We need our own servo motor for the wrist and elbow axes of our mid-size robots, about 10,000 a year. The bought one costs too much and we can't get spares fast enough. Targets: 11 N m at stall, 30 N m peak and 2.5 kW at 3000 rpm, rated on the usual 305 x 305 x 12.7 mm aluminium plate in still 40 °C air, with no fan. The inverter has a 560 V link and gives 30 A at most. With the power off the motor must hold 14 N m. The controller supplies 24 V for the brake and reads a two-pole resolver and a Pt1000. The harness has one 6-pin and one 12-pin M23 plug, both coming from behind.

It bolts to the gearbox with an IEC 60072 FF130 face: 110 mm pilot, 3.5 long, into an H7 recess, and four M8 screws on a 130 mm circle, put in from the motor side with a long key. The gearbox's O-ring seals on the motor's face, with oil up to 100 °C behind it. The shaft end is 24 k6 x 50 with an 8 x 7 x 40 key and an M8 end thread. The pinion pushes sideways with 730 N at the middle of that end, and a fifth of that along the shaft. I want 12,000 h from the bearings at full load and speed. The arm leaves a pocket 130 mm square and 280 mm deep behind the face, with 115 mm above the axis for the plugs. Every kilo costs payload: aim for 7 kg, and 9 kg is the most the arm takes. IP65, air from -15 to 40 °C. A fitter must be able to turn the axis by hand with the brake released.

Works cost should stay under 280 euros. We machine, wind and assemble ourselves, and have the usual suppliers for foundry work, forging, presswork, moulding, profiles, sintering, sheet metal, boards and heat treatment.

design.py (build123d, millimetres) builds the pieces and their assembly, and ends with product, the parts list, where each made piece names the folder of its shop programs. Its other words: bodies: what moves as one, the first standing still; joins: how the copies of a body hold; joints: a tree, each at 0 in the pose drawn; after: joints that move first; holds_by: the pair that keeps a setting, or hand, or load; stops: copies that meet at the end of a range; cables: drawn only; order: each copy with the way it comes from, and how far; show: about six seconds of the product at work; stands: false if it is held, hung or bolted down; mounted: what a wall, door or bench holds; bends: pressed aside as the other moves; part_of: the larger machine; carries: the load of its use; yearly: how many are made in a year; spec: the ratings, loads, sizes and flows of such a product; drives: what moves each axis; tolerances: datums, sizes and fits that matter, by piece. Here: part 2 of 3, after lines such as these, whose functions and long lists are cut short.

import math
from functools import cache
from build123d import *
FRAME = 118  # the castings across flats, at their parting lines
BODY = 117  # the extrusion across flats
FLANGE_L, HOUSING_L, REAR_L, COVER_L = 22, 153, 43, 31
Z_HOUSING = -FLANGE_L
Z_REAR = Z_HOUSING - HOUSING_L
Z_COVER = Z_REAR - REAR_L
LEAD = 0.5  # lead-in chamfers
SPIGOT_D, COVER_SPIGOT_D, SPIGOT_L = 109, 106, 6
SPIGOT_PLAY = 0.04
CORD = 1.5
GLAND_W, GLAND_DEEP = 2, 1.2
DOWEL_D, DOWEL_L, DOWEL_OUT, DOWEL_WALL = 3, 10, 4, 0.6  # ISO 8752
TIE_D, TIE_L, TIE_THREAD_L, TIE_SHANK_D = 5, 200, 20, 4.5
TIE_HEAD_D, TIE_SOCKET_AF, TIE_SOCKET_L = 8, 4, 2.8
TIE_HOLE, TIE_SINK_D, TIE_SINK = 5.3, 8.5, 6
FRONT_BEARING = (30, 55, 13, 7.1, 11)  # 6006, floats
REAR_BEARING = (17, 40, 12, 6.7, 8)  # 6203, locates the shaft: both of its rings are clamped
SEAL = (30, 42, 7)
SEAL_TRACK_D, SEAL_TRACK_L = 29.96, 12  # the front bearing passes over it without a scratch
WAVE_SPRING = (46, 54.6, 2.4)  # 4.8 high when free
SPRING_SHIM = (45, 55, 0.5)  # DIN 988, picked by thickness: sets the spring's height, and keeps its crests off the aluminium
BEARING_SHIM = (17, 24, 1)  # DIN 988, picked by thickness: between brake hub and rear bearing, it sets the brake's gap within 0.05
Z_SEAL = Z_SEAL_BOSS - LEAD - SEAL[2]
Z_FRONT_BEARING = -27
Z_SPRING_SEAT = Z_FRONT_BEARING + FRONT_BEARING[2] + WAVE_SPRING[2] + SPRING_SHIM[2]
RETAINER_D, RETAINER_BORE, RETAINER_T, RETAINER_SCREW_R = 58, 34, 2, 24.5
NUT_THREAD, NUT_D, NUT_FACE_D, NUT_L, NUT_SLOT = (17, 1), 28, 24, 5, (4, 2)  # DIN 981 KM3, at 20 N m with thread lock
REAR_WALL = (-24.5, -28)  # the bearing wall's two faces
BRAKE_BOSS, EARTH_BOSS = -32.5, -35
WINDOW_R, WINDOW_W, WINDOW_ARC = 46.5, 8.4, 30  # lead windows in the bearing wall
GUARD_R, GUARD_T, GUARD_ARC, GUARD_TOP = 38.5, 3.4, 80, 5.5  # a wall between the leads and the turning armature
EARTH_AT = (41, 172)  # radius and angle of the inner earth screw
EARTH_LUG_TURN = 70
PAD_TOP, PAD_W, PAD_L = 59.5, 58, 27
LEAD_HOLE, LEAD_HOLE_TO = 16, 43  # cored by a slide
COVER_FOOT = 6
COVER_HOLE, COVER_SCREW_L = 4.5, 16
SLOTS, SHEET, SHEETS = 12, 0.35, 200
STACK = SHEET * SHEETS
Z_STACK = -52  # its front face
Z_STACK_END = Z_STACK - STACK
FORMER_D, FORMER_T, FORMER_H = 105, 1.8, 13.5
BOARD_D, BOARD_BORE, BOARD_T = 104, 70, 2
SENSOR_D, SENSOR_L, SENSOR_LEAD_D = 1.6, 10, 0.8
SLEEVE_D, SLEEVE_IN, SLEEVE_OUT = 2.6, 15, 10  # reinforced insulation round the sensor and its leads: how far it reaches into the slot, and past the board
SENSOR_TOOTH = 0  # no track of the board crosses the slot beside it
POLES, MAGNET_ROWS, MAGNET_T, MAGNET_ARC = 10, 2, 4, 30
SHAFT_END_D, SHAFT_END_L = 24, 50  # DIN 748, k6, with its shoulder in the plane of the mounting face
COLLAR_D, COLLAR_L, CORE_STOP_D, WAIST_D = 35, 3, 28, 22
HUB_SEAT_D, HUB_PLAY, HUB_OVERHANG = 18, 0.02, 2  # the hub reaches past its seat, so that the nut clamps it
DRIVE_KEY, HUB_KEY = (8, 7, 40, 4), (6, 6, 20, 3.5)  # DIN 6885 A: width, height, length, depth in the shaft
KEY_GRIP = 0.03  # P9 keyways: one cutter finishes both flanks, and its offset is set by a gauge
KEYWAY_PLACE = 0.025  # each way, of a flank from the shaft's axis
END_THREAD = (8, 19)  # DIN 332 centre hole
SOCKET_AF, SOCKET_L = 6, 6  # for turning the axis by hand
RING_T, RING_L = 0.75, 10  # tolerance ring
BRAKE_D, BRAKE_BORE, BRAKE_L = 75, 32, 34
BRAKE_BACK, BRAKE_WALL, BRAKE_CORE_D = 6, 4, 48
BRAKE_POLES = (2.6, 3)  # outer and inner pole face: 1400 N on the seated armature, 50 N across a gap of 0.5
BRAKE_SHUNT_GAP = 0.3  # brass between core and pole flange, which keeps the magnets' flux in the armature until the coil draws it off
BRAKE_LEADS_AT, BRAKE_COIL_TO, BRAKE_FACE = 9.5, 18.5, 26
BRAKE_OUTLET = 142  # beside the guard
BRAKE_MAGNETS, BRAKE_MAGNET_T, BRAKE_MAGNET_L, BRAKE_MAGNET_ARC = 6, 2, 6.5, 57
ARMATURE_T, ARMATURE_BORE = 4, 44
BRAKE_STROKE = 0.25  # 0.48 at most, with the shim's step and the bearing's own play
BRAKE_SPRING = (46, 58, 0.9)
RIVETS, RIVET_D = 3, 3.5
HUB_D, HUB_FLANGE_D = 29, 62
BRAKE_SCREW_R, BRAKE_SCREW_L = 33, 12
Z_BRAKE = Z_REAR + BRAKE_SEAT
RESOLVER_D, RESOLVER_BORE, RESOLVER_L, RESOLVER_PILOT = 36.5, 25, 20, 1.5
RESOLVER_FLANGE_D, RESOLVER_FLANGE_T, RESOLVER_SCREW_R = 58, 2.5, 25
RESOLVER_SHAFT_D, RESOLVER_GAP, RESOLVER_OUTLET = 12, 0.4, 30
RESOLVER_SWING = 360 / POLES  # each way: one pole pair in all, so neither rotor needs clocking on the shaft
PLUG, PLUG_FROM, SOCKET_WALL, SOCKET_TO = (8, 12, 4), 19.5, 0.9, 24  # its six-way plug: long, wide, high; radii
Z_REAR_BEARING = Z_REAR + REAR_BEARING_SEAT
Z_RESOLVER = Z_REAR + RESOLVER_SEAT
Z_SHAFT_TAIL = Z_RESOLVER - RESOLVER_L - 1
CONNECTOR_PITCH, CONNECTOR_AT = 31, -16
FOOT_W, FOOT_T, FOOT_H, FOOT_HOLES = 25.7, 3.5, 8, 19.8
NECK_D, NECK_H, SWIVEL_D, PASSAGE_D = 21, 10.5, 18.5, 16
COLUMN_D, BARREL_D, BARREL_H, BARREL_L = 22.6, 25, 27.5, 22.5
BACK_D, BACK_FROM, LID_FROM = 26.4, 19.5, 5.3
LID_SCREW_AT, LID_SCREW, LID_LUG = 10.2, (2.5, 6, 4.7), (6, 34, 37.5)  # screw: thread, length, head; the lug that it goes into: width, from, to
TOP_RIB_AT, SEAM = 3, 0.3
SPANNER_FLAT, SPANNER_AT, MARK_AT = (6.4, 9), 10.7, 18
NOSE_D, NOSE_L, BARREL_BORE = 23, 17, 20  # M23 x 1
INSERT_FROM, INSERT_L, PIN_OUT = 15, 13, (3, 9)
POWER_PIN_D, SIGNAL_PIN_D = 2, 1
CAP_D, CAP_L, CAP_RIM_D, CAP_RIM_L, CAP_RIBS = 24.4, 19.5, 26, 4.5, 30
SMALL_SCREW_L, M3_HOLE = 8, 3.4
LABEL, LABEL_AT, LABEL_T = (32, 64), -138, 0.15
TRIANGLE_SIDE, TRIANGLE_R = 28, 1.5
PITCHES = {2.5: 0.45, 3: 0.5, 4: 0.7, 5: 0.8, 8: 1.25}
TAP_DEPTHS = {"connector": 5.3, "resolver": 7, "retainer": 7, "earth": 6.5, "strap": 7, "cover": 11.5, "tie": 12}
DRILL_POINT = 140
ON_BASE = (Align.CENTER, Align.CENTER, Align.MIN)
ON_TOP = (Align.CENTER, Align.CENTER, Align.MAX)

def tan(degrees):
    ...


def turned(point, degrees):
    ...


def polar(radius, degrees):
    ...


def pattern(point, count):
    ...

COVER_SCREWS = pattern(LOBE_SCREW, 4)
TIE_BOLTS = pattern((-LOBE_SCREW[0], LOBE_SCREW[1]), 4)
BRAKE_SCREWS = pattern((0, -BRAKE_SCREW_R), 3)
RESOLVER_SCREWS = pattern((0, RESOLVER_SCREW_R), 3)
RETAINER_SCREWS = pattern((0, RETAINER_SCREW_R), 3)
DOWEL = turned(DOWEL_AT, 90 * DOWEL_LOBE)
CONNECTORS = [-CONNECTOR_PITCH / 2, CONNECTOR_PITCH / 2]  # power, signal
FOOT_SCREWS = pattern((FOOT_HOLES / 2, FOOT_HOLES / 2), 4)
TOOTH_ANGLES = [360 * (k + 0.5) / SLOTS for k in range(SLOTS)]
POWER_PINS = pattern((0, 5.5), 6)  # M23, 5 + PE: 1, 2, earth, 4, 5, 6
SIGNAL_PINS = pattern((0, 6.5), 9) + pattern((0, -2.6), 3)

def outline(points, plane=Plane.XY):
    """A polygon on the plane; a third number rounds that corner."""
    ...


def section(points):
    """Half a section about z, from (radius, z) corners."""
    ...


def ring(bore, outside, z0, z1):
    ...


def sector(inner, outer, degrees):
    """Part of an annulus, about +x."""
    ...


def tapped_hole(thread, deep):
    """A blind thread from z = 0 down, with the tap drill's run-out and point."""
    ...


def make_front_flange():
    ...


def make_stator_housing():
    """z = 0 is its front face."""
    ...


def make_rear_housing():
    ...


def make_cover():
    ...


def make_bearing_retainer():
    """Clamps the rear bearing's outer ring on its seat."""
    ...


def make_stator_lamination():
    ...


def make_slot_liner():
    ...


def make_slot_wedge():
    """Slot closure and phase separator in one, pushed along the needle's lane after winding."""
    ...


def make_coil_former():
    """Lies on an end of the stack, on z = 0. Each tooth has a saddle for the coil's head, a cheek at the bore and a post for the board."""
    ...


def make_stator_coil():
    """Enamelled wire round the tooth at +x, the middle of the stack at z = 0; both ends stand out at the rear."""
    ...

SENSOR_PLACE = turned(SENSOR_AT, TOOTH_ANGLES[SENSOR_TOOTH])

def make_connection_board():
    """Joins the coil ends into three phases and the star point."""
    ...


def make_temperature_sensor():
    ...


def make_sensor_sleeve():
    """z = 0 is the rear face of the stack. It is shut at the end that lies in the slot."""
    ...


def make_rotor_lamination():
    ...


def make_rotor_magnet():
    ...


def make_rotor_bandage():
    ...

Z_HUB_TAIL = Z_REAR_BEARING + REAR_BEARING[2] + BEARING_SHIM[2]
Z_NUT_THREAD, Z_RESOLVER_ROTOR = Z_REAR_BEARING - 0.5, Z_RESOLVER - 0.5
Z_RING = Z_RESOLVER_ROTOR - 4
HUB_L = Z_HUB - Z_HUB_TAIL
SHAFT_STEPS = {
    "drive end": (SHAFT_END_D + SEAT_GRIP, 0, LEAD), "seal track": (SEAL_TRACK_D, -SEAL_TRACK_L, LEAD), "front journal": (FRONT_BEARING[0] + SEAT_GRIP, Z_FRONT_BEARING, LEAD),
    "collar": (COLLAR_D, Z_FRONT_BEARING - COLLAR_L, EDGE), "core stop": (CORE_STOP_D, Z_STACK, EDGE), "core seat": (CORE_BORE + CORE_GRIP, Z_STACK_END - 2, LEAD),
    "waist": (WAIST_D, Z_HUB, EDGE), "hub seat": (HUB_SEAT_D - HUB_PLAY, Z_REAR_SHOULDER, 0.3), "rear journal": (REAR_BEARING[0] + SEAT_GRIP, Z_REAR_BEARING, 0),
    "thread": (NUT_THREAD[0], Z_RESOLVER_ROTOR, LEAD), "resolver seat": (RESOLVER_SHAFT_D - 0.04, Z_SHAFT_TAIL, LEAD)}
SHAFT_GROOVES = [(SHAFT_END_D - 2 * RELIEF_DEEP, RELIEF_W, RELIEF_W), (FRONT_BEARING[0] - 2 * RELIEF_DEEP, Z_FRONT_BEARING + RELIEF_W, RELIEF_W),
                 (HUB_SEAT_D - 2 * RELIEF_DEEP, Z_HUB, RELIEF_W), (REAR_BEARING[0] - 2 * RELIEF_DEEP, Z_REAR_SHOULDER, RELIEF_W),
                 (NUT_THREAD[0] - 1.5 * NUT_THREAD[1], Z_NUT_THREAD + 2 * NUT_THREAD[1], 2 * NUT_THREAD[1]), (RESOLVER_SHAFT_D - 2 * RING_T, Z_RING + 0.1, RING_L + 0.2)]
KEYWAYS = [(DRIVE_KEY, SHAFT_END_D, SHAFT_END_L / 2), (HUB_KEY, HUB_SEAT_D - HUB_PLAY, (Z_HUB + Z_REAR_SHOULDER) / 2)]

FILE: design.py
CENTRE_D = (10, 8)  # mouths of the 60 degree centres, drive end and tail
SOCKET_PILOT, SOCKET_PILOT_L = SOCKET_AF + 0.1, SOCKET_L + 3


def keyway_floor(key, d, z):
    return Plane((0, d / 2 - key[3], z), x_dir=(0, 0, 1), z_dir=(0, 1, 0))


def shaft_profile():
    """Corners (radius, z) from the drive end to the tail, with a lead-in on each step."""
    points, start, before, steps = [], SHAFT_END_L, 0, list(SHAFT_STEPS.values())
    for (d, end, edge), (after, *_) in zip(steps, steps[1:] + [(0,)]):
        lead = min(edge, (d - before) / 2)
        points += [(d / 2 - lead, start), (d / 2, start - 2 * lead)] if d > before else [(d / 2, start)]
        points += [(d / 2, end + edge), (d / 2 - edge, end)] if d > after else [(d / 2, end)]
        start, before = end, d
    return [p for p, q in zip(points, [None] + points) if q is None or math.dist(p, q) > 0.001]


def make_shaft():
    """z = 0 is the mounting face, and the pinion's shoulder. The core's seat is knurled; journals and seal track are ground."""
    with BuildPart() as shaft:
        revolve(section([(0, SHAFT_END_L), *shaft_profile(), (0, Z_SHAFT_TAIL)]), Axis.Z)
        for floor, flank, wide in SHAFT_GROOVES:
            revolve(ring(floor, COLLAR_D, flank, flank - wide), Axis.Z, mode=Mode.SUBTRACT)
        for key, d, z in KEYWAYS:
            with BuildSketch(keyway_floor(key, d, z)):
                SlotOverall(key[2], key[0] - KEY_GRIP)
            extrude(amount=key[1], mode=Mode.SUBTRACT)
        with Locations((0, 0, SHAFT_END_L)):
            add(tapped_hole(*END_THREAD), mode=Mode.SUBTRACT)
            Cone(0, CENTRE_D[0] / 2, CENTRE_D[0] / 2 / tan(30), align=ON_TOP, mode=Mode.SUBTRACT)
        floor = Z_SHAFT_TAIL + SOCKET_PILOT_L
        revolve(section([(0, Z_SHAFT_TAIL), (CENTRE_D[1] / 2, Z_SHAFT_TAIL), (SOCKET_PILOT / 2, Z_SHAFT_TAIL + (CENTRE_D[1] - SOCKET_PILOT) / 2 / tan(30)),
                         (SOCKET_PILOT / 2, floor), (0, floor + SOCKET_PILOT / 2 / tan(DRILL_POINT / 2))]), Axis.Z, mode=Mode.SUBTRACT)
        with BuildSketch(Plane.XY.offset(Z_SHAFT_TAIL)):
            RegularPolygon(SOCKET_AF / 2, 6, major_radius=False)
        extrude(amount=SOCKET_L, mode=Mode.SUBTRACT)
    return shaft.part


def tie_bolt_head():
    """Corners (radius, z) from the shank over the head."""
    return [(TIE_SHANK_D / 2, -0.2), (TIE_SHANK_D / 2 + 0.2, 0), (TIE_HEAD_D / 2, 0), (TIE_HEAD_D / 2, TIE_D - 0.4), (TIE_HEAD_D / 2 - 0.4, TIE_D), (0, TIE_D)]


def make_tie_bolt():
    """z = 0 is the face under its head. The shank keeps the diameter from which the thread is rolled."""
    run_out = TIE_THREAD_L - TIE_L
    with BuildPart() as bolt:
        revolve(section([(0, -TIE_L), (TIE_D / 2 - LEAD, -TIE_L), (TIE_D / 2, LEAD - TIE_L), (TIE_D / 2, run_out), (TIE_SHANK_D / 2, run_out), *tie_bolt_head()]), Axis.Z)
        with BuildSketch(Plane.XY.offset(TIE_D)):
            RegularPolygon(TIE_SOCKET_AF / 2, 6, major_radius=False)
        extrude(amount=-TIE_SOCKET_L, mode=Mode.SUBTRACT)
    return bolt.part


def make_brake_housing():
    """Back plate, core and outer pole."""
    outer, pole, core, bore = (BRAKE_D - SPIGOT_PLAY) / 2, BRAKE_D / 2 - BRAKE_WALL, BRAKE_CORE_D / 2, BRAKE_BORE / 2
    top = BRAKE_COIL_TO - BRAKE_SHUNT_GAP
    with BuildPart() as housing:
        revolve(section([(bore, 0), (outer - LEAD, 0), (outer, LEAD), (outer, BRAKE_FACE), (outer - BRAKE_POLES[0], BRAKE_FACE), (pole, BRAKE_COIL_TO + BRAKE_MAGNET_L),
                         (pole, BRAKE_BACK), (core, BRAKE_BACK), (core, top), (bore, top)]), Axis.Z)
        with Locations(*BRAKE_SCREWS):
            Hole(2, BRAKE_BACK)
        with BuildSketch(Plane(origin=(*polar(pole - 1, BRAKE_OUTLET), BRAKE_LEADS_AT), x_dir=(0, 0, 1), z_dir=(*polar(1, BRAKE_OUTLET), 0))):
            SlotOverall(6, 3.5)  # for the leads
        extrude(amount=BRAKE_WALL + 2, mode=Mode.SUBTRACT)
    return housing.part


def make_brake_coil():
    with BuildPart() as coil:
        revolve(ring(BRAKE_CORE_D, BRAKE_D - 2 * BRAKE_WALL - 0.4, BRAKE_BACK + 0.2, BRAKE_COIL_TO), Axis.Z)
    return coil.part


def make_brake_gap_ring():
    with BuildPart() as gap:
        revolve(ring(BRAKE_BORE, BRAKE_CORE_D, BRAKE_COIL_TO - BRAKE_SHUNT_GAP, BRAKE_COIL_TO), Axis.Z)
    return gap.part


def make_brake_pole_flange():
    outer, bore = BRAKE_D / 2 - BRAKE_WALL - BRAKE_MAGNET_T, BRAKE_BORE / 2
    pole = outer - BRAKE_POLES[1]
    with BuildPart() as flange:
        revolve(section([(bore, BRAKE_COIL_TO), (outer, BRAKE_COIL_TO), (outer, BRAKE_FACE), (pole, BRAKE_FACE), (pole - 1.5, BRAKE_FACE - 1.5), (bore, BRAKE_FACE - 1.5)]), Axis.Z)
    return flange.part


def make_brake_magnet():
    outer = BRAKE_D / 2 - BRAKE_WALL
    with BuildPart() as magnet:
        extrude(sector(outer - BRAKE_MAGNET_T, outer, BRAKE_MAGNET_ARC), BRAKE_MAGNET_L)
    return magnet.part


RIVET_R = (BRAKE_SPRING[0] + BRAKE_SPRING[1]) / 4
HUB_RIVETS, ARMATURE_RIVETS = pattern((RIVET_R, 0), RIVETS), pattern((-RIVET_R, 0), RIVETS)
ARMATURE_TOP = BRAKE_FACE + ARMATURE_T


def make_brake_armature():
    """As it lies on both poles with the power off."""
    with BuildPart() as armature:
        revolve(ring(ARMATURE_BORE, BRAKE_D, BRAKE_FACE, ARMATURE_TOP), Axis.Z)
        with Locations(*[(x, y, ARMATURE_TOP) for x, y in ARMATURE_RIVETS]):
            Cylinder(RIVET_D / 2, 3, align=ON_BASE)
    return armature.part


def waved_ring(bore, outside, high, thick):
    """A ring of strip with three waves between z = 0 and high; a crest lies at +x."""
    rise = (high - thick) / 2
    edges = [Edge.make_spline([(*polar(d / 2, a), rise + rise * math.cos(math.radians(3 * a))) for a in range(0, 360, 10)], periodic=True) for d in (bore, outside)]
    with BuildPart() as spring:
        extrude(Face.make_surface_from_curves(*edges), thick, dir=(0, 0, 1))
    return spring.part


def make_brake_spring():
    """Riveted in turn to hub and armature: it carries the torque without play, and lifts the armature when the coil cancels the magnets."""
    with BuildPart() as spring:
        add(waved_ring(*BRAKE_SPRING, 0.3))
        with Locations(*ARMATURE_RIVETS, *HUB_RIVETS):
            Hole(RIVET_D / 2, 2)
    return spring.part


def make_brake_hub():
    bore, sleeve, flange = HUB_SEAT_D / 2, HUB_D / 2, HUB_FLANGE_D / 2
    back, stop, floor = BRAKE_L - HUB_L, ARMATURE_TOP + BRAKE_STROKE, ARMATURE_TOP + BRAKE_SPRING[2]
    with BuildPart() as hub:
        revolve(section([(bore, back), (sleeve - LEAD, back), (sleeve, back + LEAD), (sleeve, floor), (flange - 1.5, floor), (flange - 1.5, stop), (flange, stop),
                         (flange, BRAKE_L - LEAD), (flange - LEAD, BRAKE_L), (bore + LEAD, BRAKE_L), (bore, BRAKE_L - LEAD)]), Axis.Z)
        with Locations((0, 0, back)):
            Box(HUB_KEY[0], bore + HUB_KEY[1] - HUB_KEY[3] + 0.3, HUB_L, align=(Align.CENTER, Align.MIN, Align.MIN), mode=Mode.SUBTRACT)
        with Locations(*ARMATURE_RIVETS):
            Hole(RIVET_D / 2 + 0.05, BRAKE_L)
        with Locations(*[(x, y, floor) for x, y in HUB_RIVETS]):
            Cylinder(RIVET_D / 2, 0.5, align=ON_TOP)
    return hub.part


def across_plug(radius):
    """A plane across the resolver's plug, looking outward."""
    return Plane((*polar(radius, RESOLVER_OUTLET), -RESOLVER_L / 2), x_dir=(*polar(1, RESOLVER_OUTLET + 90), 0), z_dir=(*polar(1, RESOLVER_OUTLET), 0))


def plug_outline():
    """Two cut corners key it."""
    with BuildSketch() as shape:
        Rectangle(*PLUG[1:])
        chamfer(shape.vertices().group_by(Axis.Y)[0], 1)
    return shape.sketch


def make_resolver_stator():
    """The slots let it turn for setting the commutation."""
    with BuildPart() as stator:
        revolve(ring(RESOLVER_BORE + 4, RESOLVER_D - SPIGOT_PLAY, RESOLVER_PILOT, 0), Axis.Z)
        revolve(ring(RESOLVER_BORE, RESOLVER_D, 0, -RESOLVER_L), Axis.Z)
        with BuildSketch():
            Circle(RESOLVER_FLANGE_D / 2)
            Circle(RESOLVER_D / 2 - 1, mode=Mode.SUBTRACT)
            with PolarLocations(0, len(RESOLVER_SCREWS), 90):
                SlotArc(Edge.make_circle(RESOLVER_SCREW_R, start_angle=-RESOLVER_SWING, end_angle=RESOLVER_SWING), M3_HOLE, mode=Mode.SUBTRACT)
        extrude(amount=-RESOLVER_FLANGE_T)
        # Keyed socket
        with BuildSketch(across_plug(RESOLVER_D / 2 - 2)):
            Rectangle(PLUG[1] + 2 * SOCKET_WALL, PLUG[2] + 2 * SOCKET_WALL)
        extrude(amount=SOCKET_TO - RESOLVER_D / 2 + 2)
        with BuildSketch(across_plug(PLUG_FROM)):
            add(plug_outline())
        extrude(amount=PLUG[0], mode=Mode.SUBTRACT)
    return stator.part


def make_resolver_plug():
    with BuildPart() as plug:
        with BuildSketch(across_plug(PLUG_FROM)):
            add(plug_outline())
        extrude(amount=PLUG[0])
    return plug.part


def make_resolver_rotor():
    """Its resolver stack and its rotary transformer, side by side."""
    outside, long = RESOLVER_BORE - 2 * RESOLVER_GAP, RESOLVER_L - 1
    with BuildPart() as rotor:
        revolve(section([(RESOLVER_SHAFT_D / 2, 0, LEAD), (outside / 2, 0), (outside / 2, -long), (RESOLVER_SHAFT_D / 2, -long)]), Axis.Z)
        revolve(ring(outside - 5, outside, -0.5 * long, -0.62 * long), Axis.Z, mode=Mode.SUBTRACT)
    return rotor.part


def make_tolerance_ring():
    with BuildPart() as strip:
        revolve(ring(RESOLVER_SHAFT_D - 2 * RING_T, RESOLVER_SHAFT_D + 0.04, 0, -RING_L), Axis.Z)
        Box(RESOLVER_SHAFT_D, 1.5, 3 * RING_L, align=(Align.MIN, Align.CENTER, Align.CENTER), mode=Mode.SUBTRACT)
    return strip.part


def along_barrel(distance):
    """A plane across the connector's barrel, so far from its column, looking toward the mouth."""
    return Plane((-distance, 0, BARREL_H), x_dir=(0, -1, 0), z_dir=(-1, 0, 0))


FOOT_RING_D = LEAD_HOLE + 2.5


def make_connector_foot():
    with BuildPart() as foot:
        with BuildSketch():
            RectangleRounded(FOOT_W, FOOT_W, 2.5)
        extrude(amount=FOOT_T)
        with BuildSketch(Plane.XY.offset(FOOT_T)):
            RectangleRounded(FOOT_W, FOOT_W, 2.5)
        with BuildSketch(Plane.XY.offset(FOOT_H)):
            RectangleRounded(NECK_D + 0.4, NECK_D + 0.4, 5)
        loft()
        Cylinder(NECK_D / 2, NECK_H, align=ON_BASE)
        Cylinder(SWIVEL_D / 2, NECK_H + 4, align=ON_BASE)
        with Locations(*[(x, y, FOOT_T) for x, y in FOOT_SCREWS]):
            Cylinder(3.2, FOOT_H, align=ON_BASE, mode=Mode.SUBTRACT)
            Hole(M3_HOLE / 2, FOOT_T)
        Hole(PASSAGE_D / 2, BARREL_H)
        revolve(ring(FOOT_RING_D - 0.5, FOOT_RING_D + 2 * GLAND_W - 0.5, 0, GLAND_DEEP), Axis.Z, mode=Mode.SUBTRACT)
    return foot.part


CONNECTOR_TOP = BARREL_H + BARREL_D / 2 + SEAM
LID_SCREW_PLACE = Pos(LID_SCREW_AT, 0, CONNECTOR_TOP)


@cache
def connector_shell():
    """Elbow and lid as one."""
    barrel, back = BARREL_D / 2, BACK_D / 2
    with BuildPart() as shell:
        # The back is round in plan, and reaches down the column
        with BuildSketch(along_barrel(0)):
            Circle(barrel)
        extrude(amount=-back)
        with BuildSketch(along_barrel(-LID_FROM)):
            Rectangle(BARREL_D - 1, BARREL_H - BACK_FROM, align=(Align.CENTER, Align.MAX))
        extrude(amount=-back)
        revolve(section([(0, 0), (back, 0), (back, CONNECTOR_TOP, 2), (0, CONNECTOR_TOP)]), Axis.Z, mode=Mode.INTERSECT)
        for d, long in ((BARREL_D, BARREL_L), (NOSE_D, BARREL_L + NOSE_L)):
            with BuildSketch(along_barrel(0)):
                Circle(d / 2)
            extrude(amount=long)
        # The column widens, and meets the barrel in a mitre
        revolve(section([(0, NECK_H), (COLUMN_D / 2 - LEAD, NECK_H), (COLUMN_D / 2, NECK_H + LEAD), (barrel - 0.1, BARREL_H), (0, BARREL_H)]), Axis.Z)
        with Locations((-SPANNER_AT, 0, BARREL_H - 1)):
            Box(SPANNER_FLAT[0], BARREL_D + 0.1, SPANNER_FLAT[1])
        with BuildSketch(Plane.XY.offset(CONNECTOR_TOP)):
            with Locations((LID_SCREW_AT, 0), (0, 0)):
                Circle(2.7)
            with Locations((-MARK_AT, 0)):
                RegularPolygon(2.3, 3, rotation=180)  # index mark for the plug
        extrude(amount=-2.3)
        with Locations((0, 0, CONNECTOR_TOP)):
            Hole(2, SEAM)
        with BuildSketch(along_barrel(TOP_RIB_AT)):
            add(sector(barrel - 1, barrel + SEAM, 50), rotation=90)
        extrude(amount=2 * SEAM)
        # The lid's seam
        with BuildSketch(along_barrel(-LID_FROM)):
            add(sector(barrel - SEAM, barrel + 1, 170), rotation=90)
        extrude(amount=SEAM, mode=Mode.SUBTRACT)
        # The way of the leads
        with BuildSketch(along_barrel(-PASSAGE_D / 2 + 1)):
            Circle(BARREL_BORE / 2 - 1)
        extrude(amount=BARREL_L, mode=Mode.SUBTRACT)
        with BuildSketch(along_barrel(INSERT_FROM)):
            Circle(BARREL_BORE / 2)
        extrude(amount=BARREL_L + NOSE_L, mode=Mode.SUBTRACT)
        Cylinder(PASSAGE_D / 2, BARREL_H, align=ON_BASE, mode=Mode.SUBTRACT)
        Cylinder(SWIVEL_D / 2, NECK_H + 4.5, align=ON_BASE, mode=Mode.SUBTRACT)
    return shell.part


def lid_room():
    """What of the shell is lid: all of its back, but for the lug that takes the screw."""
    wide, low, high = LID_LUG
    with BuildPart() as room:
        with Locations((LID_FROM, 0, BACK_FROM)):
            Box(BACK_D, 2 * BACK_D, 2 * BARREL_H, align=(Align.MIN, Align.CENTER, Align.MIN))
        with Locations((0, 0, low)):
            Box(LID_SCREW_AT + 0.8 * LID_SCREW[0], wide, high - low, align=(Align.MIN, Align.CENTER, Align.MIN), mode=Mode.SUBTRACT)
    return room.part


def make_connector_elbow():
    with BuildPart() as elbow:
        add(connector_shell())
        add(lid_room(), mode=Mode.SUBTRACT)
        with Locations((LID_SCREW_AT, 0, LID_LUG[2])):
            Hole(LID_SCREW[0] / 2, LID_LUG[2] - LID_LUG[1])
    return elbow.part


def make_connector_lid():
    """With it off, the crimped pins go straight into the insert from behind."""
    d, _, head = LID_SCREW
    with BuildPart() as lid:
        add(connector_shell())
        add(lid_room(), mode=Mode.INTERSECT)
        with Locations(LID_SCREW_PLACE):
            Hole(d / 2 + 0.1, CONNECTOR_TOP - LID_LUG[2])
            Cone(0, head / 2, head / 2, align=ON_TOP, mode=Mode.SUBTRACT)
    return lid.part


def make_lid_screw():
    """Countersunk; z = 0 is the top of its head."""
    d, long, head = LID_SCREW
    with BuildPart() as screw:
        revolve(section([(0, -long), (0.38 * d, -long), (d / 2, 0.12 * d - long), (d / 2, (d - head) / 2), (head / 2, 0), (0, 0)]), Axis.Z)
        with BuildSketch():
            RegularPolygon(1, 6, major_radius=False)
        extrude(amount=-1, mode=Mode.SUBTRACT)
    return screw.part


def make_insert(pins, pin_d):
    with BuildPart() as insert:
        with BuildSketch():
            Circle(BARREL_BORE / 2)
            with Locations(*pins):
                Circle(pin_d / 2, mode=Mode.SUBTRACT)
        extrude(amount=INSERT_L)
        with Locations((0, BARREL_BORE / 2 - 1, INSERT_L)):
            Box(2.4, 1.6, PIN_OUT[1], align=ON_BASE)  # keys the plug
    return insert.part


def make_pin(d):
    """With its crimp barrel behind the insert."""
    with BuildPart() as pin:
        tip = INSERT_L + PIN_OUT[1]
        revolve(section([(0, -PIN_OUT[0]), (0.75 * d, -PIN_OUT[0]), (0.75 * d, 0), (d / 2, 0), (d / 2, tip, 0.4 * d), (0, tip)]), Axis.Z)
    return pin.part


def make_connector_cap():
    """z = 0 is its mouth."""
    rim = CAP_RIM_D / 2
    with BuildPart() as cap:
        Cylinder(CAP_D / 2, CAP_L - CAP_RIM_L, align=ON_BASE)
        with BuildSketch(Plane.XY.offset(CAP_L - CAP_RIM_L)):
            Circle(rim)
            with PolarLocations(rim + 0.25, CAP_RIBS, 180 / CAP_RIBS):
                Circle(0.75, mode=Mode.SUBTRACT)
            add(outline([polar(rim, -38), (rim + 3.6, 0, 4), polar(rim, 38)]))  # eye for a tether
            with Locations((rim + 0.3, 0)):
                Circle(0.9, mode=Mode.SUBTRACT)
        extrude(amount=CAP_RIM_L)
        with BuildSketch(Plane.XY.offset(CAP_L)):
            add(sector(5.5, 10, 170), rotation=90)
            with PolarLocations(0, 2, 5, 340):
                add(sector(5.5, 10, 45))
            add(sector(4.7, 5.5, 179), rotation=90)
            add(sector(4.7, 5.5, 179), rotation=270)
            add(sector(8, 9.8, 80), rotation=262)
        extrude(amount=-0.5, mode=Mode.SUBTRACT)
        Cylinder(NOSE_D / 2 - 0.02, NOSE_L, align=ON_BASE, mode=Mode.SUBTRACT)
    return cap.part


def make_bearing_ring(size, outer):
    """The inner ring carries the balls and their cage, the outer ring both seals."""
    bore, outside, wide, ball, balls = size
    pitch, land = (bore + outside) / 4, 0.3 * ball
    with BuildPart() as race:
        free, fit = (pitch + land, outside / 2) if outer else (pitch - land, bore / 2)
        revolve(section([(free, 0), (fit, 0, 0.6), (fit, wide, 0.6), (free, wide)]), Axis.Z)
        with Locations((0, 0, wide / 2)):
            if outer:
                Torus(pitch, ball / 2 + 0.03, mode=Mode.SUBTRACT)
            else:
                Torus(pitch, ball / 2 - 0.1, mode=Mode.SUBTRACT)
                with PolarLocations(pitch, balls):
                    Sphere(ball / 2)
        if outer:
            for z in (0.4, wide - 1.2):
                revolve(ring(2 * (pitch - land) + 0.3, 2 * free, z, z + 0.8), Axis.Z)
        else:
            revolve(ring(2 * pitch - 2.4, 2 * pitch + 2.4, wide / 2 - 0.5, wide / 2 + 0.5), Axis.Z)
    return race.part


def make_shaft_seal():
    """The air side on z = 0; the sprung lip faces the gearbox oil."""
    r, h, w = SEAL[0] / 2, (SEAL[1] - SEAL[0]) / 2, SEAL[2]
    case = [(0.93, 0), (1, 0.1), (1, 0.9), (0.93, 1), (0.76, 1), (0.72, 0.95), (0.72, 0.28)]
    lip = [(0.3, 0.28), (0.25, 0.42), (0.3, 0.56), (0.3, 0.76), (0.36, 0.8), (0.36, 0.88), (0.3, 0.95), (0.23, 0.95), (0, 0.72), (0.205, 0.28), (0.22, 0)]
    with BuildPart() as seal:
        with BuildSketch(Plane.XZ):
            add(outline([(r + a * h, b * w) for a, b in case] + [(SEAL_TRACK_D / 2 + a * w, b * w) for a, b in lip]))
            with Locations((r + 0.34 * w, 0.66 * w)):
                Circle(0.07 * w)  # garter spring
        revolve(axis=Axis.Z)
    return seal.part


def make_shim(size):
    """DIN 988: loose on its shaft and in its bore."""
    with BuildPart() as shim:
        revolve(ring(size[0] + 0.06, size[1] - 0.1, 0, size[2]), Axis.Z)
    return shim.part


def make_o_ring(mean_d):
    with BuildPart() as o_ring:
        Torus(mean_d / 2, CORD / 2)
    return o_ring.part


def make_lock_nut():
    """DIN 981; it bears on z = 0."""
    bore, face, outside = NUT_THREAD[0] / 2, NUT_FACE_D / 2, NUT_D / 2
    with BuildPart() as nut:
        revolve(section([(bore, 0), (face, 0), (outside, (outside - face) * tan(30)), (outside, NUT_L), (bore, NUT_L)]), Axis.Z)
        with PolarLocations(outside, 4):
            Box(2 * NUT_SLOT[1], NUT_SLOT[0], NUT_L, align=ON_BASE, mode=Mode.SUBTRACT)
    return nut.part


def make_spring_pin():
    """ISO 8752, as it sits in its hole, from z = 0 down."""
    with BuildPart() as pin:
        Cylinder(DOWEL_D / 2, DOWEL_L, align=ON_TOP)
        chamfer(pin.edges().filter_by(GeomType.CIRCLE), DOWEL_WALL, DOWEL_WALL / 2)
        Cylinder(DOWEL_D / 2 - DOWEL_WALL, DOWEL_L, align=ON_TOP, mode=Mode.SUBTRACT)
        Box(0.36, DOWEL_D, DOWEL_L, align=(Align.CENTER, Align.MAX, Align.MAX), mode=Mode.SUBTRACT)
    return pin.part


def make_key(size):
    """DIN 6885 A: lies on z = 0, along x."""
    with BuildPart() as key:
        with BuildSketch():
            SlotOverall(size[2], size[0])
        extrude(amount=size[1])
        chamfer(key.faces().sort_by(Axis.Z)[0].edges() + key.faces().sort_by(Axis.Z)[-1].edges(), 0.3)
    return key.part


def make_socket_screw(d, long):
    """ISO 4762."""
    head, key = 1.75 * d, 0.75 * d
    with BuildPart() as screw:
        revolve(section([(0, -long), (0.38 * d, -long), (d / 2, 0.12 * d - long), (d / 2, 0), (head / 2, 0), (head / 2, 0.9 * d), (head / 2 - 0.08 * d, d), (0, d)]), Axis.Z)
        with BuildSketch(Plane.XY.offset(d)):
            RegularPolygon(key / 2, 6, major_radius=False)
        extrude(amount=-0.55 * d, mode=Mode.SUBTRACT)
    return screw.part


def make_pan_screw(d, long):
    """ISO 7045."""
    head, high = {3: (5.6, 2.4), 4: (8, 3.1)}[d]
    with BuildPart() as screw:
        revolve(section([(0, -long), (0.38 * d, -long), (d / 2, 0.12 * d - long), (d / 2, 0), (head / 2, 0), (head / 2, high, 0.55 * high), (0, high)]), Axis.Z)
        with PolarLocations(0, 2, 0, 180):
            with BuildPart(mode=Mode.PRIVATE) as wing:
                extrude(section([(-0.55 * d, high), (-0.15 * d, 0.3 * high), (0.15 * d, 0.3 * high), (0.55 * d, high)]), 0.11 * d, both=True)
            add(wing.part, mode=Mode.SUBTRACT)
    return screw.part


LUG_T, LUG_L, LUG_BARREL_D = 0.8, 15, 3.6


def make_earth_lug():
    """The eye on z = 0, the barrel along +x."""
    with BuildPart() as lug:
        with BuildSketch():
            Circle(4)
            Rectangle(8, LUG_BARREL_D - 0.6, align=(Align.MIN, Align.CENTER))
            Circle(2.15, mode=Mode.SUBTRACT)
        extrude(amount=LUG_T)
        with BuildSketch(Plane((LUG_L, 0, LUG_BARREL_D / 2), z_dir=(-1, 0, 0))):
            Circle(LUG_BARREL_D / 2)
        extrude(amount=LUG_L - 7)
    return lug.part


def make_rating_label():
    with BuildPart() as label:
        with BuildSketch():
            RectangleRounded(*LABEL, 1.5)
        extrude(amount=LABEL_T)
    return label.part


def make_warning_label():
    with BuildPart() as label:
        extrude(outline([(*p, TRIANGLE_R) for p in pattern((0, TRIANGLE_SIDE / math.sqrt(3)), 3)]), LABEL_T)
    return label.part


MOTOR = Plane((0, 0, FRAME / 2), x_dir=(0, 1, 0), z_dir=(1, 0, 0)).location
FLIP = Rot(0, 180, 0)
Z_BOARD = Z_STACK_END - FORMER_H - BOARD_T
Z_SENSOR = Z_STACK_END + SLEEVE_IN - SENSOR_L
Z_RETAINER = Z_REAR_BEARING + REAR_BEARING[2]
FEET = [Pos(Z_REAR + CONNECTOR_AT, y, FRAME / 2 + PAD_TOP) for y in CONNECTORS]
INSERTS = [foot * along_barrel(INSERT_FROM).location for foot in FEET]


def at(z, place=(0, 0), turn=0):
    return MOTOR * Pos(*place, z) * Rot(0, 0, turn)


EARTH = at(Z_REAR + EARTH_BOSS, polar(*EARTH_AT), EARTH_LUG_TURN) * Rot(180, 0, 0)

if __name__ == "__main__":
    stator_lamination, rotor_lamination = make_stator_lamination(), make_rotor_lamination()
    liner, wedge, former, coil, magnet = make_slot_liner(), make_slot_wedge(), make_coil_former(), make_stator_coil(), make_rotor_magnet()
    brake_magnet, foot, elbow, cap = make_brake_magnet(), make_connector_foot(), make_connector_elbow(), make_connector_cap()
    lid, lid_screw, spring_pin = make_connector_lid(), make_lid_screw(), make_spring_pin()
    power_pin, signal_pin = make_pin(POWER_PIN_D), make_pin(SIGNAL_PIN_D)
    housing_ring, foot_ring = make_o_ring(SPIGOT_D - GLAND_DEEP), make_o_ring(FOOT_RING_D + CORD)
    tie_bolt, brake_screw = make_tie_bolt(), make_socket_screw(4, BRAKE_SCREW_L)
    cover_screw, small_screw = make_pan_screw(4, COVER_SCREW_L), make_pan_screw(3, SMALL_SCREW_L)
    assembly = Compound(children=[
        at(0) * make_front_flange(),  # Front flange-1
        at(Z_HOUSING) * make_stator_housing(),  # Stator housing-1
        at(Z_REAR) * make_rear_housing(),  # Rear housing-1
        at(Z_COVER) * make_cover(),  # Cover-1
        *[at(Z_STACK_END + k * SHEET) * stator_lamination for k in range(SHEETS)],  # Stator lamination
        *[at(Z_STACK - STACK / 2, turn=angle - TOOTH_ANGLES[0]) * liner for angle in TOOTH_ANGLES],  # Slot liner
        *[at(Z_STACK - STACK / 2, turn=angle - TOOTH_ANGLES[0]) * wedge for angle in TOOTH_ANGLES],  # Slot wedge
        *[place * former for place in (at(Z_STACK), at(Z_STACK_END) * FLIP)],  # Coil former
        *[at(Z_STACK - STACK / 2, turn=angle) * coil for angle in TOOTH_ANGLES],  # Stator coil
        at(Z_BOARD) * make_connection_board(),  # Connection board-1
        at(Z_SENSOR, SENSOR_PLACE) * make_temperature_sensor(),  # Temperature sensor-1
        at(Z_STACK_END, SENSOR_PLACE) * make_sensor_sleeve(),  # Sensor sleeve-1
        at(0) * make_shaft(),  # Shaft-1
        *[at(Z_STACK - (k + 1) * SHEET) * rotor_lamination for k in range(SHEETS)],  # Rotor lamination
        *[at(Z_STACK - (row + 1) * STACK / MAGNET_ROWS, turn=360 * (k + 0.5) / POLES) * magnet for row in range(MAGNET_ROWS) for k in range(POLES)],  # Rotor magnet
        at(Z_STACK_END) * make_rotor_bandage(),  # Rotor bandage-1
        at(Z_FRONT_BEARING) * make_bearing_ring(FRONT_BEARING, False),  # Front bearing inner ring-1
        at(Z_FRONT_BEARING) * make_bearing_ring(FRONT_BEARING, True),  # Front bearing outer ring-1
        at(Z_REAR_BEARING) * make_bearing_ring(REAR_BEARING, False),  # Rear bearing inner ring-1
        at(Z_REAR_BEARING) * make_bearing_ring(REAR_BEARING, True),  # Rear bearing outer ring-1
        at(Z_FRONT_BEARING + FRONT_BEARING[2]) * waved_ring(*WAVE_SPRING, 0.6),  # Wave spring-1

        at(Z_SPRING_SEAT - SPRING_SHIM[2]) * make_shim(SPRING_SHIM),  # Spring shim-1
        at(Z_HUB_TAIL - BEARING_SHIM[2]) * make_shim(BEARING_SHIM),  # Bearing shim-1
        at(Z_SEAL) * make_shaft_seal(),  # Shaft seal-1
        at(Z_RETAINER) * make_bearing_retainer(),  # Bearing retainer-1
        at(Z_REAR_BEARING) * FLIP * make_lock_nut(),  # Bearing nut, thread lock-1
        *[at(z, DOWEL) * spring_pin for z in (Z_HOUSING + DOWEL_OUT, Z_REAR + DOWEL_L - DOWEL_OUT)],  # Spring pin
        MOTOR * keyway_floor(*KEYWAYS[0]).location * make_key(DRIVE_KEY),  # Drive key-1
        MOTOR * keyway_floor(*KEYWAYS[1]).location * make_key(HUB_KEY),  # Hub key-1
        at(Z_BRAKE) * make_brake_housing(),  # Brake housing-1
        at(Z_BRAKE) * make_brake_coil(),  # Brake coil-1
        at(Z_BRAKE) * make_brake_gap_ring(),  # Brake gap ring-1
        at(Z_BRAKE) * make_brake_pole_flange(),  # Brake pole flange-1
        *[at(Z_BRAKE + BRAKE_COIL_TO, turn=360 * k / BRAKE_MAGNETS) * brake_magnet for k in range(BRAKE_MAGNETS)],  # Brake magnet
        at(Z_BRAKE) * make_brake_armature(),  # Brake armature-1
        at(Z_BRAKE + ARMATURE_TOP) * make_brake_spring(),  # Brake spring-1
        at(Z_BRAKE) * make_brake_hub(),  # Brake hub-1
        at(Z_RESOLVER) * make_resolver_stator(),  # Resolver stator-1
        at(Z_RESOLVER) * make_resolver_plug(),  # Resolver plug-1
        at(Z_RESOLVER_ROTOR) * make_resolver_rotor(),  # Resolver rotor-1
        at(Z_RING) * make_tolerance_ring(),  # Tolerance ring-1
        *[place * foot for place in FEET],  # Connector foot
        FEET[0] * elbow,  # Power connector-1
        FEET[1] * elbow,  # Signal connector-1
        *[place * lid for place in FEET],  # Connector lid
        *[place * LID_SCREW_PLACE * lid_screw for place in FEET],  # Lid screw
        INSERTS[0] * make_insert(POWER_PINS, POWER_PIN_D),  # Power insert-1
        INSERTS[1] * make_insert(SIGNAL_PINS, SIGNAL_PIN_D),  # Signal insert-1
        *[INSERTS[0] * Pos(*place) * power_pin for place in POWER_PINS],  # Power pin
        *[INSERTS[1] * Pos(*place) * signal_pin for place in SIGNAL_PINS],  # Signal pin
        *[place * along_barrel(BARREL_L).location * cap for place in FEET],  # Connector cap
        *[at(z) * housing_ring for z in (Z_HOUSING - SPIGOT_L / 2, Z_REAR + SPIGOT_L / 2)],  # Housing O-ring
        at(Z_COVER + SPIGOT_L / 2) * make_o_ring(COVER_SPIGOT_D - GLAND_DEEP),  # Cover O-ring-1
        *[place * Pos(0, 0, GLAND_DEEP / 2) * foot_ring for place in FEET],  # Connector O-ring
        *[at(Z_COVER + TIE_SINK, place) * FLIP * tie_bolt for place in TIE_BOLTS],  # Tie bolt
        *[at(Z_RETAINER + RETAINER_T, place) * small_screw for place in RETAINER_SCREWS],  # Retainer screw, thread lock
        *[at(Z_REAR + BRAKE_BOSS, place) * FLIP * brake_screw for place in BRAKE_SCREWS],  # Brake screw, thread lock
        *[at(Z_RESOLVER - RESOLVER_FLANGE_T, place) * FLIP * small_screw for place in RESOLVER_SCREWS],  # Resolver screw, thread lock
        *[place * Pos(*hole, FOOT_T) * small_screw for place in FEET for hole in FOOT_SCREWS],  # Connector screw, thread lock
        *[at(Z_COVER - COVER_FOOT, place) * FLIP * cover_screw for place in COVER_SCREWS],  # Cover screw, thread lock
        EARTH * make_earth_lug(),  # Earth lug-1
        EARTH * Pos(0, 0, LUG_T) * make_pan_screw(4, 6),  # Earth screw, thread lock-1
        at(LABEL_AT, (0, BODY / 2)) * Rot(-90, 0, 0) * make_rating_label(),  # Rating label-1
        at(Z_COVER - COVER_L) * FLIP * make_warning_label(),  # Warning label-1
    ])


POWER = "M23 angled power receptacle, 6 pins, 630 V 28 A"
SIGNAL = "M23 angled signal receptacle, 12 pins, 160 V 7 A"
BRAKE = "permanent-magnet holding brake 14 N m, 24 V 18 W, magnet body"
ARMATURE = "permanent-magnet holding brake 14 N m, armature set"
FLOATING = "deep-groove ball bearing 6006-2RS C3, 30 x 55 x 13, high-temperature grease"
LOCATING = "deep-groove ball bearing 6203-2RS C3, 17 x 40 x 12, high-temperature grease"
BLACK = "#1c1c1f paint"


def thread(male, d, start, end, pitch=None):
    return {"male": male, "d": d, "pitch": pitch or PITCHES[d], "from": list(start), "to": list(end)}


LID_THREAD = [thread(False, LID_SCREW[0], (LID_SCREW_AT, 0, LID_LUG[2]), (LID_SCREW_AT, 0, LID_LUG[1]))]

pieces = {
    "Front flange": {"folder": "front_flange", "material": "aluminium A380", "finish": BLACK,
                     "threads": [thread(False, TIE_D, (x, y, Z_HOUSING), (x, y, Z_HOUSING + TAP_DEPTHS["tie"])) for x, y in TIE_BOLTS]},
    "Stator housing": {"folder": "stator_housing", "material": "aluminium 6061-T6", "finish": BLACK},
    "Rear housing": {"folder": "rear_housing", "material": "aluminium A380", "finish": BLACK},
    "Cover": {"folder": "cover", "material": "aluminium A380", "finish": BLACK},
    "Stator lamination": {"folder": "stator_lamination", "material": "electrical steel M270-35A", "finish": "grey steel"},
    "Slot liner": {"folder": "slot_liner", "material": "PPSU", "finish": "#e3c98a plastic"},
    "Slot wedge": {"folder": "slot_wedge", "material": "PPSU", "finish": "#e3c98a plastic"},
    "Coil former": {"folder": "coil_former", "material": "PPS-GF40", "finish": "#d9d2b8 plastic"},
    "Stator coil": {"folder": "stator_coil", "material": "copper", "finish": "copper", "flexible": True},  # soft enamelled wire
    "Connection board": {"folder": "connection_board", "material": "FR4", "finish": "green plastic"},
    "Shaft": {"folder": "shaft", "material": "steel C45", "finish": "bright steel"},
    "Rotor lamination": {"folder": "rotor_lamination", "material": "electrical steel M270-35A", "finish": "grey steel"},
    "Tie bolt": {"folder": "tie_bolt", "material": "bolt steel 23MnB4", "finish": "blackened steel",
                 "threads": [thread(True, TIE_D, (0, 0, -TIE_L), (0, 0, TIE_THREAD_L - TIE_L))]},
    "Bearing retainer": {"folder": "bearing_retainer", "material": "structural steel S355", "finish": "zinc steel"},
    "Temperature sensor": {"bought": "Pt1000 winding sensor, 1.6 x 10, with PTFE leads", "material": "ceramic", "finish": "#8fa66b plastic", "grams": 0.2},
    "Sensor sleeve": {"bought": "closed-end insulating sleeve 2.6 x 0.5, wound from polyimide film and aramid paper, reinforced insulation to IEC 61800-5-1, 8 kV impulse", "material": "polyimide",
                      "finish": "#c98a2b plastic", "grams": 0.3},
    "Rotor magnet": {"bought": "NdFeB N42UH arc magnet R33 x R29 x 30 deg x 35, nickel plated", "material": "neodymium", "finish": "nickel", "grams": 17},
    "Rotor bandage": {"bought": "glass-fibre and epoxy banding tape 0.3", "material": "glass fibre tape", "finish": "#c9b26b plastic", "grams": 8},
    "Front bearing inner ring": {"bought": FLOATING, "material": "bearing steel 100Cr6", "finish": "bright steel", "grams": 60},
    "Front bearing outer ring": {"bought": FLOATING, "material": "bearing steel 100Cr6", "finish": "bright steel", "grams": 57},
    "Rear bearing inner ring": {"bought": LOCATING, "material": "bearing steel 100Cr6", "finish": "bright steel", "grams": 31},
    "Rear bearing outer ring": {"bought": LOCATING, "material": "bearing steel 100Cr6", "finish": "bright steel", "grams": 34},
    "Wave spring": {"bought": "wave spring washer for bearing 6006, 54.6 x 46 x 0.6, 100 N", "material": "spring steel", "finish": "bright steel", "grams": 3.2, "flexible": True},
    "Spring shim": {"bought": "shim ring 45 x 55 x 0.5, steel, DIN 988", "material": "steel strip, cold rolled", "finish": "bright steel", "grams": 3},
    "Bearing shim": {"bought": "shim ring 17 x 24 x 1, steel, DIN 988", "material": "steel strip, cold rolled", "finish": "bright steel", "grams": 1.8},
    "Shaft seal": {"bought": "rotary shaft seal 30 x 42 x 7, type A, FKM", "material": "rubber FKM", "finish": "brown rubber", "grams": 12},
    "Bearing nut, thread lock": {"bought": "slotted lock nut DIN 981 KM3, M17x1", "material": "steel", "finish": "bright steel", "grams": 13,
                                 "threads": [thread(False, NUT_THREAD[0], (0, 0, 0), (0, 0, NUT_L), NUT_THREAD[1])]},
    "Spring pin": {"bought": "slotted spring pin ISO 8752 3 x 10, heavy duty, 6.32 kN", "material": "spring steel", "finish": "oiled spring steel", "grams": 0.33, "flexible": True},
    "Drive key": {"bought": "parallel key DIN6885 A 8 x 7 x 40, steel C45", "material": "steel C45", "finish": "bright steel", "grams": 16.8},
    "Hub key": {"bought": "parallel key DIN6885 A 6 x 6 x 20, steel C45", "material": "steel C45", "finish": "bright steel", "grams": 5.3},
    "Brake housing": {"bought": BRAKE, "material": "steel", "finish": "zinc steel", "grams": 403,
                      "threads": [thread(False, 4, (x, y, 0), (x, y, BRAKE_BACK)) for x, y in BRAKE_SCREWS]},
    "Brake coil": {"bought": BRAKE, "material": "copper", "finish": "copper", "grams": 115},
    "Brake gap ring": {"bought": BRAKE, "material": "brass C260", "finish": "brass", "grams": 2.5},
    "Brake pole flange": {"bought": BRAKE, "material": "steel", "finish": "zinc steel", "grams": 117},
    "Brake magnet": {"bought": BRAKE, "material": "neodymium", "finish": "nickel", "grams": 3.2},
    "Brake armature": {"bought": ARMATURE, "material": "steel", "finish": "bright steel", "grams": 92},
    "Brake spring": {"bought": ARMATURE, "material": "spring steel", "finish": "blackened spring steel", "grams": 2.2, "flexible": True},
    "Brake hub": {"bought": ARMATURE, "material": "steel", "finish": "bright steel", "grams": 173},
    "Resolver stator": {"bought": "frameless resolver size 15, 2 poles, 7 V 10 kHz, stator", "material": "steel", "finish": "bright steel", "inside": "copper", "grams": 80},
    "Resolver plug": {"bought": "keyed crimp plug, 6 ways, 2 mm pitch, with latch", "material": "PA6-GF30 V0", "finish": "white plastic", "grams": 0.6},
    "Resolver rotor": {"bought": "frameless resolver size 15, 2 poles, rotor, bore 12", "material": "steel", "finish": "grey steel", "grams": 35},
    "Tolerance ring": {"bought": "tolerance ring 12 x 10, shaft type", "material": "stainless spring steel 301", "finish": "bright steel", "grams": 0.6, "flexible": True},
    "Connector foot": {"bought": "M23 swivel foot, flange 25.7, holes 19.8", "material": "zinc", "finish": BLACK, "grams": 20},
    "Power connector": {"bought": POWER, "material": "zinc", "finish": BLACK, "grams": 48, "threads": LID_THREAD},
    "Power insert": {"bought": POWER, "material": "PA6-GF30 V0", "finish": "#d9822b plastic", "grams": 5},
    "Power pin": {"bought": POWER, "material": "brass C360", "finish": "gold", "grams": 0.8},
    "Signal connector": {"bought": SIGNAL, "material": "zinc", "finish": BLACK, "grams": 48, "threads": LID_THREAD},
    "Signal insert": {"bought": SIGNAL, "material": "PA6-GF30 V0", "finish": "#3c8f55 plastic", "grams": 5},
    "Signal pin": {"bought": SIGNAL, "material": "brass C360", "finish": "gold", "grams": 0.2},
    "Connector lid": {"bought": "back lid of an M23 angled receptacle, with its seal", "material": "zinc", "finish": BLACK, "grams": 14},
    "Lid screw": {"bought": "countersunk socket screw M2.5x6, of the receptacle's lid", "material": "steel", "finish": "blackened steel", "grams": 0.3,
                  "threads": [thread(True, LID_SCREW[0], (0, 0, -LID_SCREW[1]), (0, 0, (LID_SCREW[0] - LID_SCREW[2]) / 2))]},
    "Connector cap": {"bought": "M23 protective cap", "material": "LDPE", "finish": "#232326 plastic", "grams": 2},
    "Housing O-ring": {"bought": "ORING 106x1.5", "material": "rubber FKM"},
    "Cover O-ring": {"bought": "ORING 103x1.5", "material": "rubber FKM"},
    "Connector O-ring": {"bought": "ORING 18.5x1.5", "material": "rubber FKM"},
    "Brake screw, thread lock": {"bought": f"ISO4762 M4x{BRAKE_SCREW_L}"},
    "Retainer screw, thread lock": {"bought": f"ISO7045 M3x{SMALL_SCREW_L}"},
    "Resolver screw, thread lock": {"bought": f"ISO7045 M3x{SMALL_SCREW_L}"},
    "Connector screw, thread lock": {"bought": f"ISO7045 M3x{SMALL_SCREW_L}", "finish": "blackened steel"},
    "Cover screw, thread lock": {"bought": f"ISO7045 M4x{COVER_SCREW_L}", "finish": "blackened steel"},
    "Earth screw, thread lock": {"bought": "ISO7045 M4x6"},
    "Earth lug": {"bought": "bare ring terminal 1.5 mm2, M4", "material": "copper", "finish": "tin", "grams": 1},
    "Rating label": {"bought": "self-adhesive silver polyester label 64 x 32", "material": "PET", "finish": "#c4c6c8 plastic", "grams": 0.4},
    "Warning label": {"bought": "self-adhesive warning triangle 25, ISO 7010 W017", "material": "PET", "finish": "#d8b51e plastic", "grams": 0.1},
}


def placed(x, y, z):
    """From the motor's frame to the product's."""
    return [round(z, 2), round(x, 2), round(y + FRAME / 2, 2)]


FORE, AFT, UP = (0, 0, 1), (0, 0, -1), (0, 1, 0)
Z_COLUMN = Z_REAR + CONNECTOR_AT
LEAD_LEVEL = 43  # leads run at this height over the axis, outside the guard


def column(side, pin):
    """x and z at which the lead of this pin rises through its connector."""
    return CONNECTORS[side] - 0.9 * pin[0], Z_COLUMN + 0.9 * pin[1]


def lead(d, colour, way, side, pin):
    """A lead along this way, then up the connector's column and into the crimp of its pin."""
    (x, z), y, bend = column(side, pin), PAD_TOP + BARREL_H + pin[1], 3.2 * d
    way = way + [((x, PAD_TOP - 4, z), UP), ((x, y - bend, z), UP)]
    if z - bend > Z_COLUMN - INSERT_FROM + PIN_OUT[0] + 2:
        way += [((CONNECTORS[side] - pin[0], y, z - bend), AFT)]
    way += [((CONNECTORS[side] - pin[0], y, Z_COLUMN - INSERT_FROM + PIN_OUT[0]), AFT)]
    return {"d": d, "finish": f"{colour} plastic", "through": [["frame", placed(*point), [round(v, 2) for v in (heading[2], *heading[:2])]] for point, heading in way]}


def from_winding(d, colour, way, side, pin):
    """Back from the connection board, and over the guard."""
    (x, z), bend = column(side, pin), 3.2 * d
    return lead(d, colour, way + [((x, LEAD_LEVEL, Z_REAR + GUARD_TOP), AFT), ((x, LEAD_LEVEL, z + bend), AFT), ((x, LEAD_LEVEL + bend, z), UP)], side, pin)


def phase_lead(colour, terminal, pin):
    return from_winding(2.2, colour, [((*terminal, z), AFT) for z in (Z_BOARD + BOARD_T / 2, Z_BOARD - 2)], 0, pin)


def sensor_lead(shift, pin):
    """Through the sleeve, then round by the housing's wall, away from the phase leads."""
    x, y = SENSOR_PLACE[0] + shift, SENSOR_PLACE[1]
    way = [((x, y, z), AFT) for z in (Z_SENSOR, Z_STACK_END - FORMER_H, Z_BOARD - SLEEVE_OUT - 1)]
    return from_winding(SENSOR_LEAD_D, "white", way + [((*turned((x + shift, y), 35), Z_REAR + GUARD_TOP + 11), (*polar(0.95, 125), -0.3))], 1, pin)


def from_cover(d, colour, way, side, pin):
    """Forward through a window of the bearing wall."""
    (x, z), bend = column(side, pin), 3.2 * d
    y = math.sqrt(WINDOW_R ** 2 - x ** 2)
    return lead(d, colour, way + [((x, y, Z_REAR + REAR_WALL[1] - 3), FORE), ((x, y, z - bend), FORE), ((x, y + bend, z), UP)], side, pin)


def brake_lead(colour, shift, pin):
    """Out of the brake's rim, and round the end of the guard."""
    out, z, beside = (*polar(1, BRAKE_OUTLET), 0), Z_BRAKE + BRAKE_LEADS_AT + shift, 90 + GUARD_ARC / 2 + 3
    way = [((*polar(r, BRAKE_OUTLET), z), out) for r in (BRAKE_D / 2 - BRAKE_WALL - 0.2, GUARD_R + 1)]
    return lead(1.4, colour, way + [((*polar(WINDOW_R - 1, beside), z), (*polar(1, beside - 90), 0))], 0, pin)


def resolver_lead(colour, k, pin):
    """From the plug in a loop, which lets the resolver turn and the plug come out."""
    out, z = (*polar(1, RESOLVER_OUTLET), 0), Z_RESOLVER - RESOLVER_L / 2
    way = [((*turned((r, 1.8 * (2.5 - k)), RESOLVER_OUTLET), z), out) for r in (PLUG_FROM + PLUG[0], PLUG_FROM + PLUG[0] + 2)]
    return from_cover(0.9, colour, way + [((*turned((WINDOW_R - 5, 1.8 * (2.5 - k)), RESOLVER_OUTLET), Z_RESOLVER - 1), FORE)], 1, pin)


def copies(name, count=1):
    return [f"{name}-{k + 1}" for k in range(count)]


def put(names, way=None, travel=None, **more):
    """A step of the order; the way is given in the motor's frame."""
    step = {"put": [names] if isinstance(names, str) else names, **more}
    return {**step, "from": [way[2], way[0], way[1]], "travel": travel} if way else step


def fit(d, z, size, **more):
    """A bore or journal about z, in line with the piece's register."""
    return {"at": [d / 2, 0, z], "size": size, "position": 0.04, **more}


def punched(d, size="js10"):
    """A bore or rim of a lamination, as closely as the die holds it."""
    return fit(d, SHEET / 2, size, position=0.08)


def gland(d, z):
    """The floor of the O-ring groove in a spigot: 15 to 22% of squeeze."""
    return {"at": [d / 2 - GLAND_DEEP, 0, z], "size": "js9"}


def face(radius, z, within):
    return {"at": [radius, 0, z], "place": within}


def hole(place, z, d, size="H11"):
    return {"at": [*place, z], "d": d, "size": size, "position": 0.1}


def shaft_fit(step, size, **more):
    d, end, _ = SHAFT_STEPS[step]
    return fit(d, end + 3, size, **more)


def keyway_flanks(key, d, z):
    return [{"at": [side * (key[0] - KEY_GRIP) / 2, (d - key[3]) / 2 - 0.5, z], "place": KEYWAY_PLACE} for side in (1, -1)]


def drawing(seat, register, *fits):
    return {"general": "ISO 2768-mK", "datums": [seat, register["at"]], "features": [register, *fits]}


STATOR_SHEETS, ROTOR_SHEETS = copies("Stator lamination", SHEETS), copies("Rotor lamination", SHEETS)
COILS, LINERS, MAGNETS = copies("Stator coil", SLOTS), copies("Slot liner", SLOTS), copies("Rotor magnet", MAGNET_ROWS * POLES)
WEDGES = copies("Slot wedge", SLOTS)
BRAKE_BODY = ["Brake pole flange-1", "Brake housing-1", "Brake coil-1", "Brake gap ring-1", *copies("Brake magnet", BRAKE_MAGNETS)]
PLUGS = [["Power connector-1", "Power insert-1", *copies("Power pin", len(POWER_PINS))], ["Signal connector-1", "Signal insert-1", *copies("Signal pin", len(SIGNAL_PINS))]]
LUG_WAY = polar(1, EARTH_LUG_TURN)
LUG_END = (*[a + LUG_L * b for a, b in zip(polar(*EARTH_AT), LUG_WAY)], Z_REAR + EARTH_BOSS - LUG_BARREL_D / 2)
STALL_TORQUE, PEAK_TORQUE, RPM = 11, 30, 3000
RADIAL_LOAD = 730

product = {
    "name": "Robot axis servo motor with holding brake and resolver",
    "yearly": 10000,
    "part_of": "industrial robot",
    "stands": False,
    "mounted": ["Front flange-1"],
    "pieces": pieces,
    "bodies": {
        "frame": ["Front flange-1"],
        "rotor": ["Shaft-1", *ROTOR_SHEETS, *MAGNETS, "Rotor bandage-1", "Front bearing inner ring-1", "Rear bearing inner ring-1", "Bearing nut, thread lock-1",
                  "Bearing shim-1", "Drive key-1", "Hub key-1", "Brake hub-1", "Brake spring-1", "Resolver rotor-1", "Tolerance ring-1"],
        "armature": ["Brake armature-1"],
    },
    "joins": [
        *[[sheet, "Stator housing-1", "press"] for sheet in STATOR_SHEETS],  # shrunk in as one stack
        *[[a, b, "glue"] for stack in (STATOR_SHEETS, ROTOR_SHEETS) for a, b in zip(stack, stack[1:])],  # bonding varnish on the strip
        ["Coil former-1", STATOR_SHEETS[-1], "glue"], ["Coil former-2", STATOR_SHEETS[0], "glue"],  # impregnating resin
        *[[liner, "Coil former-1", "glue"] for liner in LINERS],  # impregnating resin
        *[[coil, "Connection board-1", "solder"] for coil in COILS],
        *[[wedge, liner, "glue"] for wedge, liner in zip(WEDGES, LINERS)],  # impregnating resin
        ["Sensor sleeve-1", LINERS[SENSOR_TOOTH], "glue"], ["Temperature sensor-1", "Sensor sleeve-1", "glue"],  # impregnating resin
        *[[sheet, "Shaft-1", "press"] for sheet in ROTOR_SHEETS],  # as one stack, on the knurl
        *[[magnet, ROTOR_SHEETS[int((k // POLES + 0.5) * SHEETS / MAGNET_ROWS)], "glue"] for k, magnet in enumerate(MAGNETS)],
        *[["Rotor bandage-1", magnet, "glue"] for magnet in MAGNETS],
        *[[name, "Shaft-1", "press"] for name in ("Front bearing inner ring-1", "Rear bearing inner ring-1", "Drive key-1", "Hub key-1")],  # k5 and k6 journals, P9 keyways
        ["Tolerance ring-1", "Shaft-1", "press"],  # sprung into its groove, and pressed there by the resolver's rotor
        ["Resolver rotor-1", "Tolerance ring-1", "press"],
        ["Resolver plug-1", "Resolver stator-1", "press"],  # its contacts grip and its latch holds it
        *[[pin, "Stator housing-1", "press"] for pin in copies("Spring pin", 2)],
        ["Shaft seal-1", "Front flange-1", "press"],
        *[[plug[0], f"Connector {part}-{k + 1}", "press"] for k, plug in enumerate(PLUGS) for part in ("foot", "cap")],  # the elbow snaps on its foot and swivels stiffly on a seal
        *[[part, plug[1], "press"] for plug in PLUGS for part in [plug[0], *plug[2:]]],  # the crimped pins latch in the insert, and the insert in the elbow
        *[[part, "Brake housing-1", "glue"] for part in BRAKE_BODY[2:]], ["Brake pole flange-1", "Brake gap ring-1", "glue"],  # one bought body, pressed together and potted
        ["Rating label-1", "Stator housing-1", "glue"], ["Warning label-1", "Cover-1", "glue"],
    ],
    "joints": [
        {"name": "shaft", "type": "hinge", "on": "frame", "moves": "rotor", "at": placed(0, 0, 0), "axis": [1, 0, 0], "after": {"brake": BRAKE_STROKE}},
        {"name": "brake", "type": "slide", "on": "rotor", "moves": "armature", "at": placed(0, 0, Z_BRAKE + BRAKE_FACE), "axis": [1, 0, 0], "range": [0, BRAKE_STROKE],
         "holds_by": ["Brake armature-1", "Brake housing-1"]},  # the brake's magnets pull it on
    ],
    "stops": [{"joint": "brake", "at": 0, "between": ["Brake armature-1", "Brake housing-1"]}, {"joint": "brake", "at": BRAKE_STROKE, "between": ["Brake armature-1", "Brake hub-1"]}],
    "bends": [["Brake spring-1", "Brake armature-1"]],  # the spring is riveted to the armature, which pulls it out of flat
    "drives": [{"joint": "shaft", "by": ["Stator coil-1", "Rotor magnet-1"], "rated": STALL_TORQUE, "peak": PEAK_TORQUE, "speed": RPM * 6, "brake": True}],
    "carries": [{"on": ["Shaft-1"], "newtons": RADIAL_LOAD}],
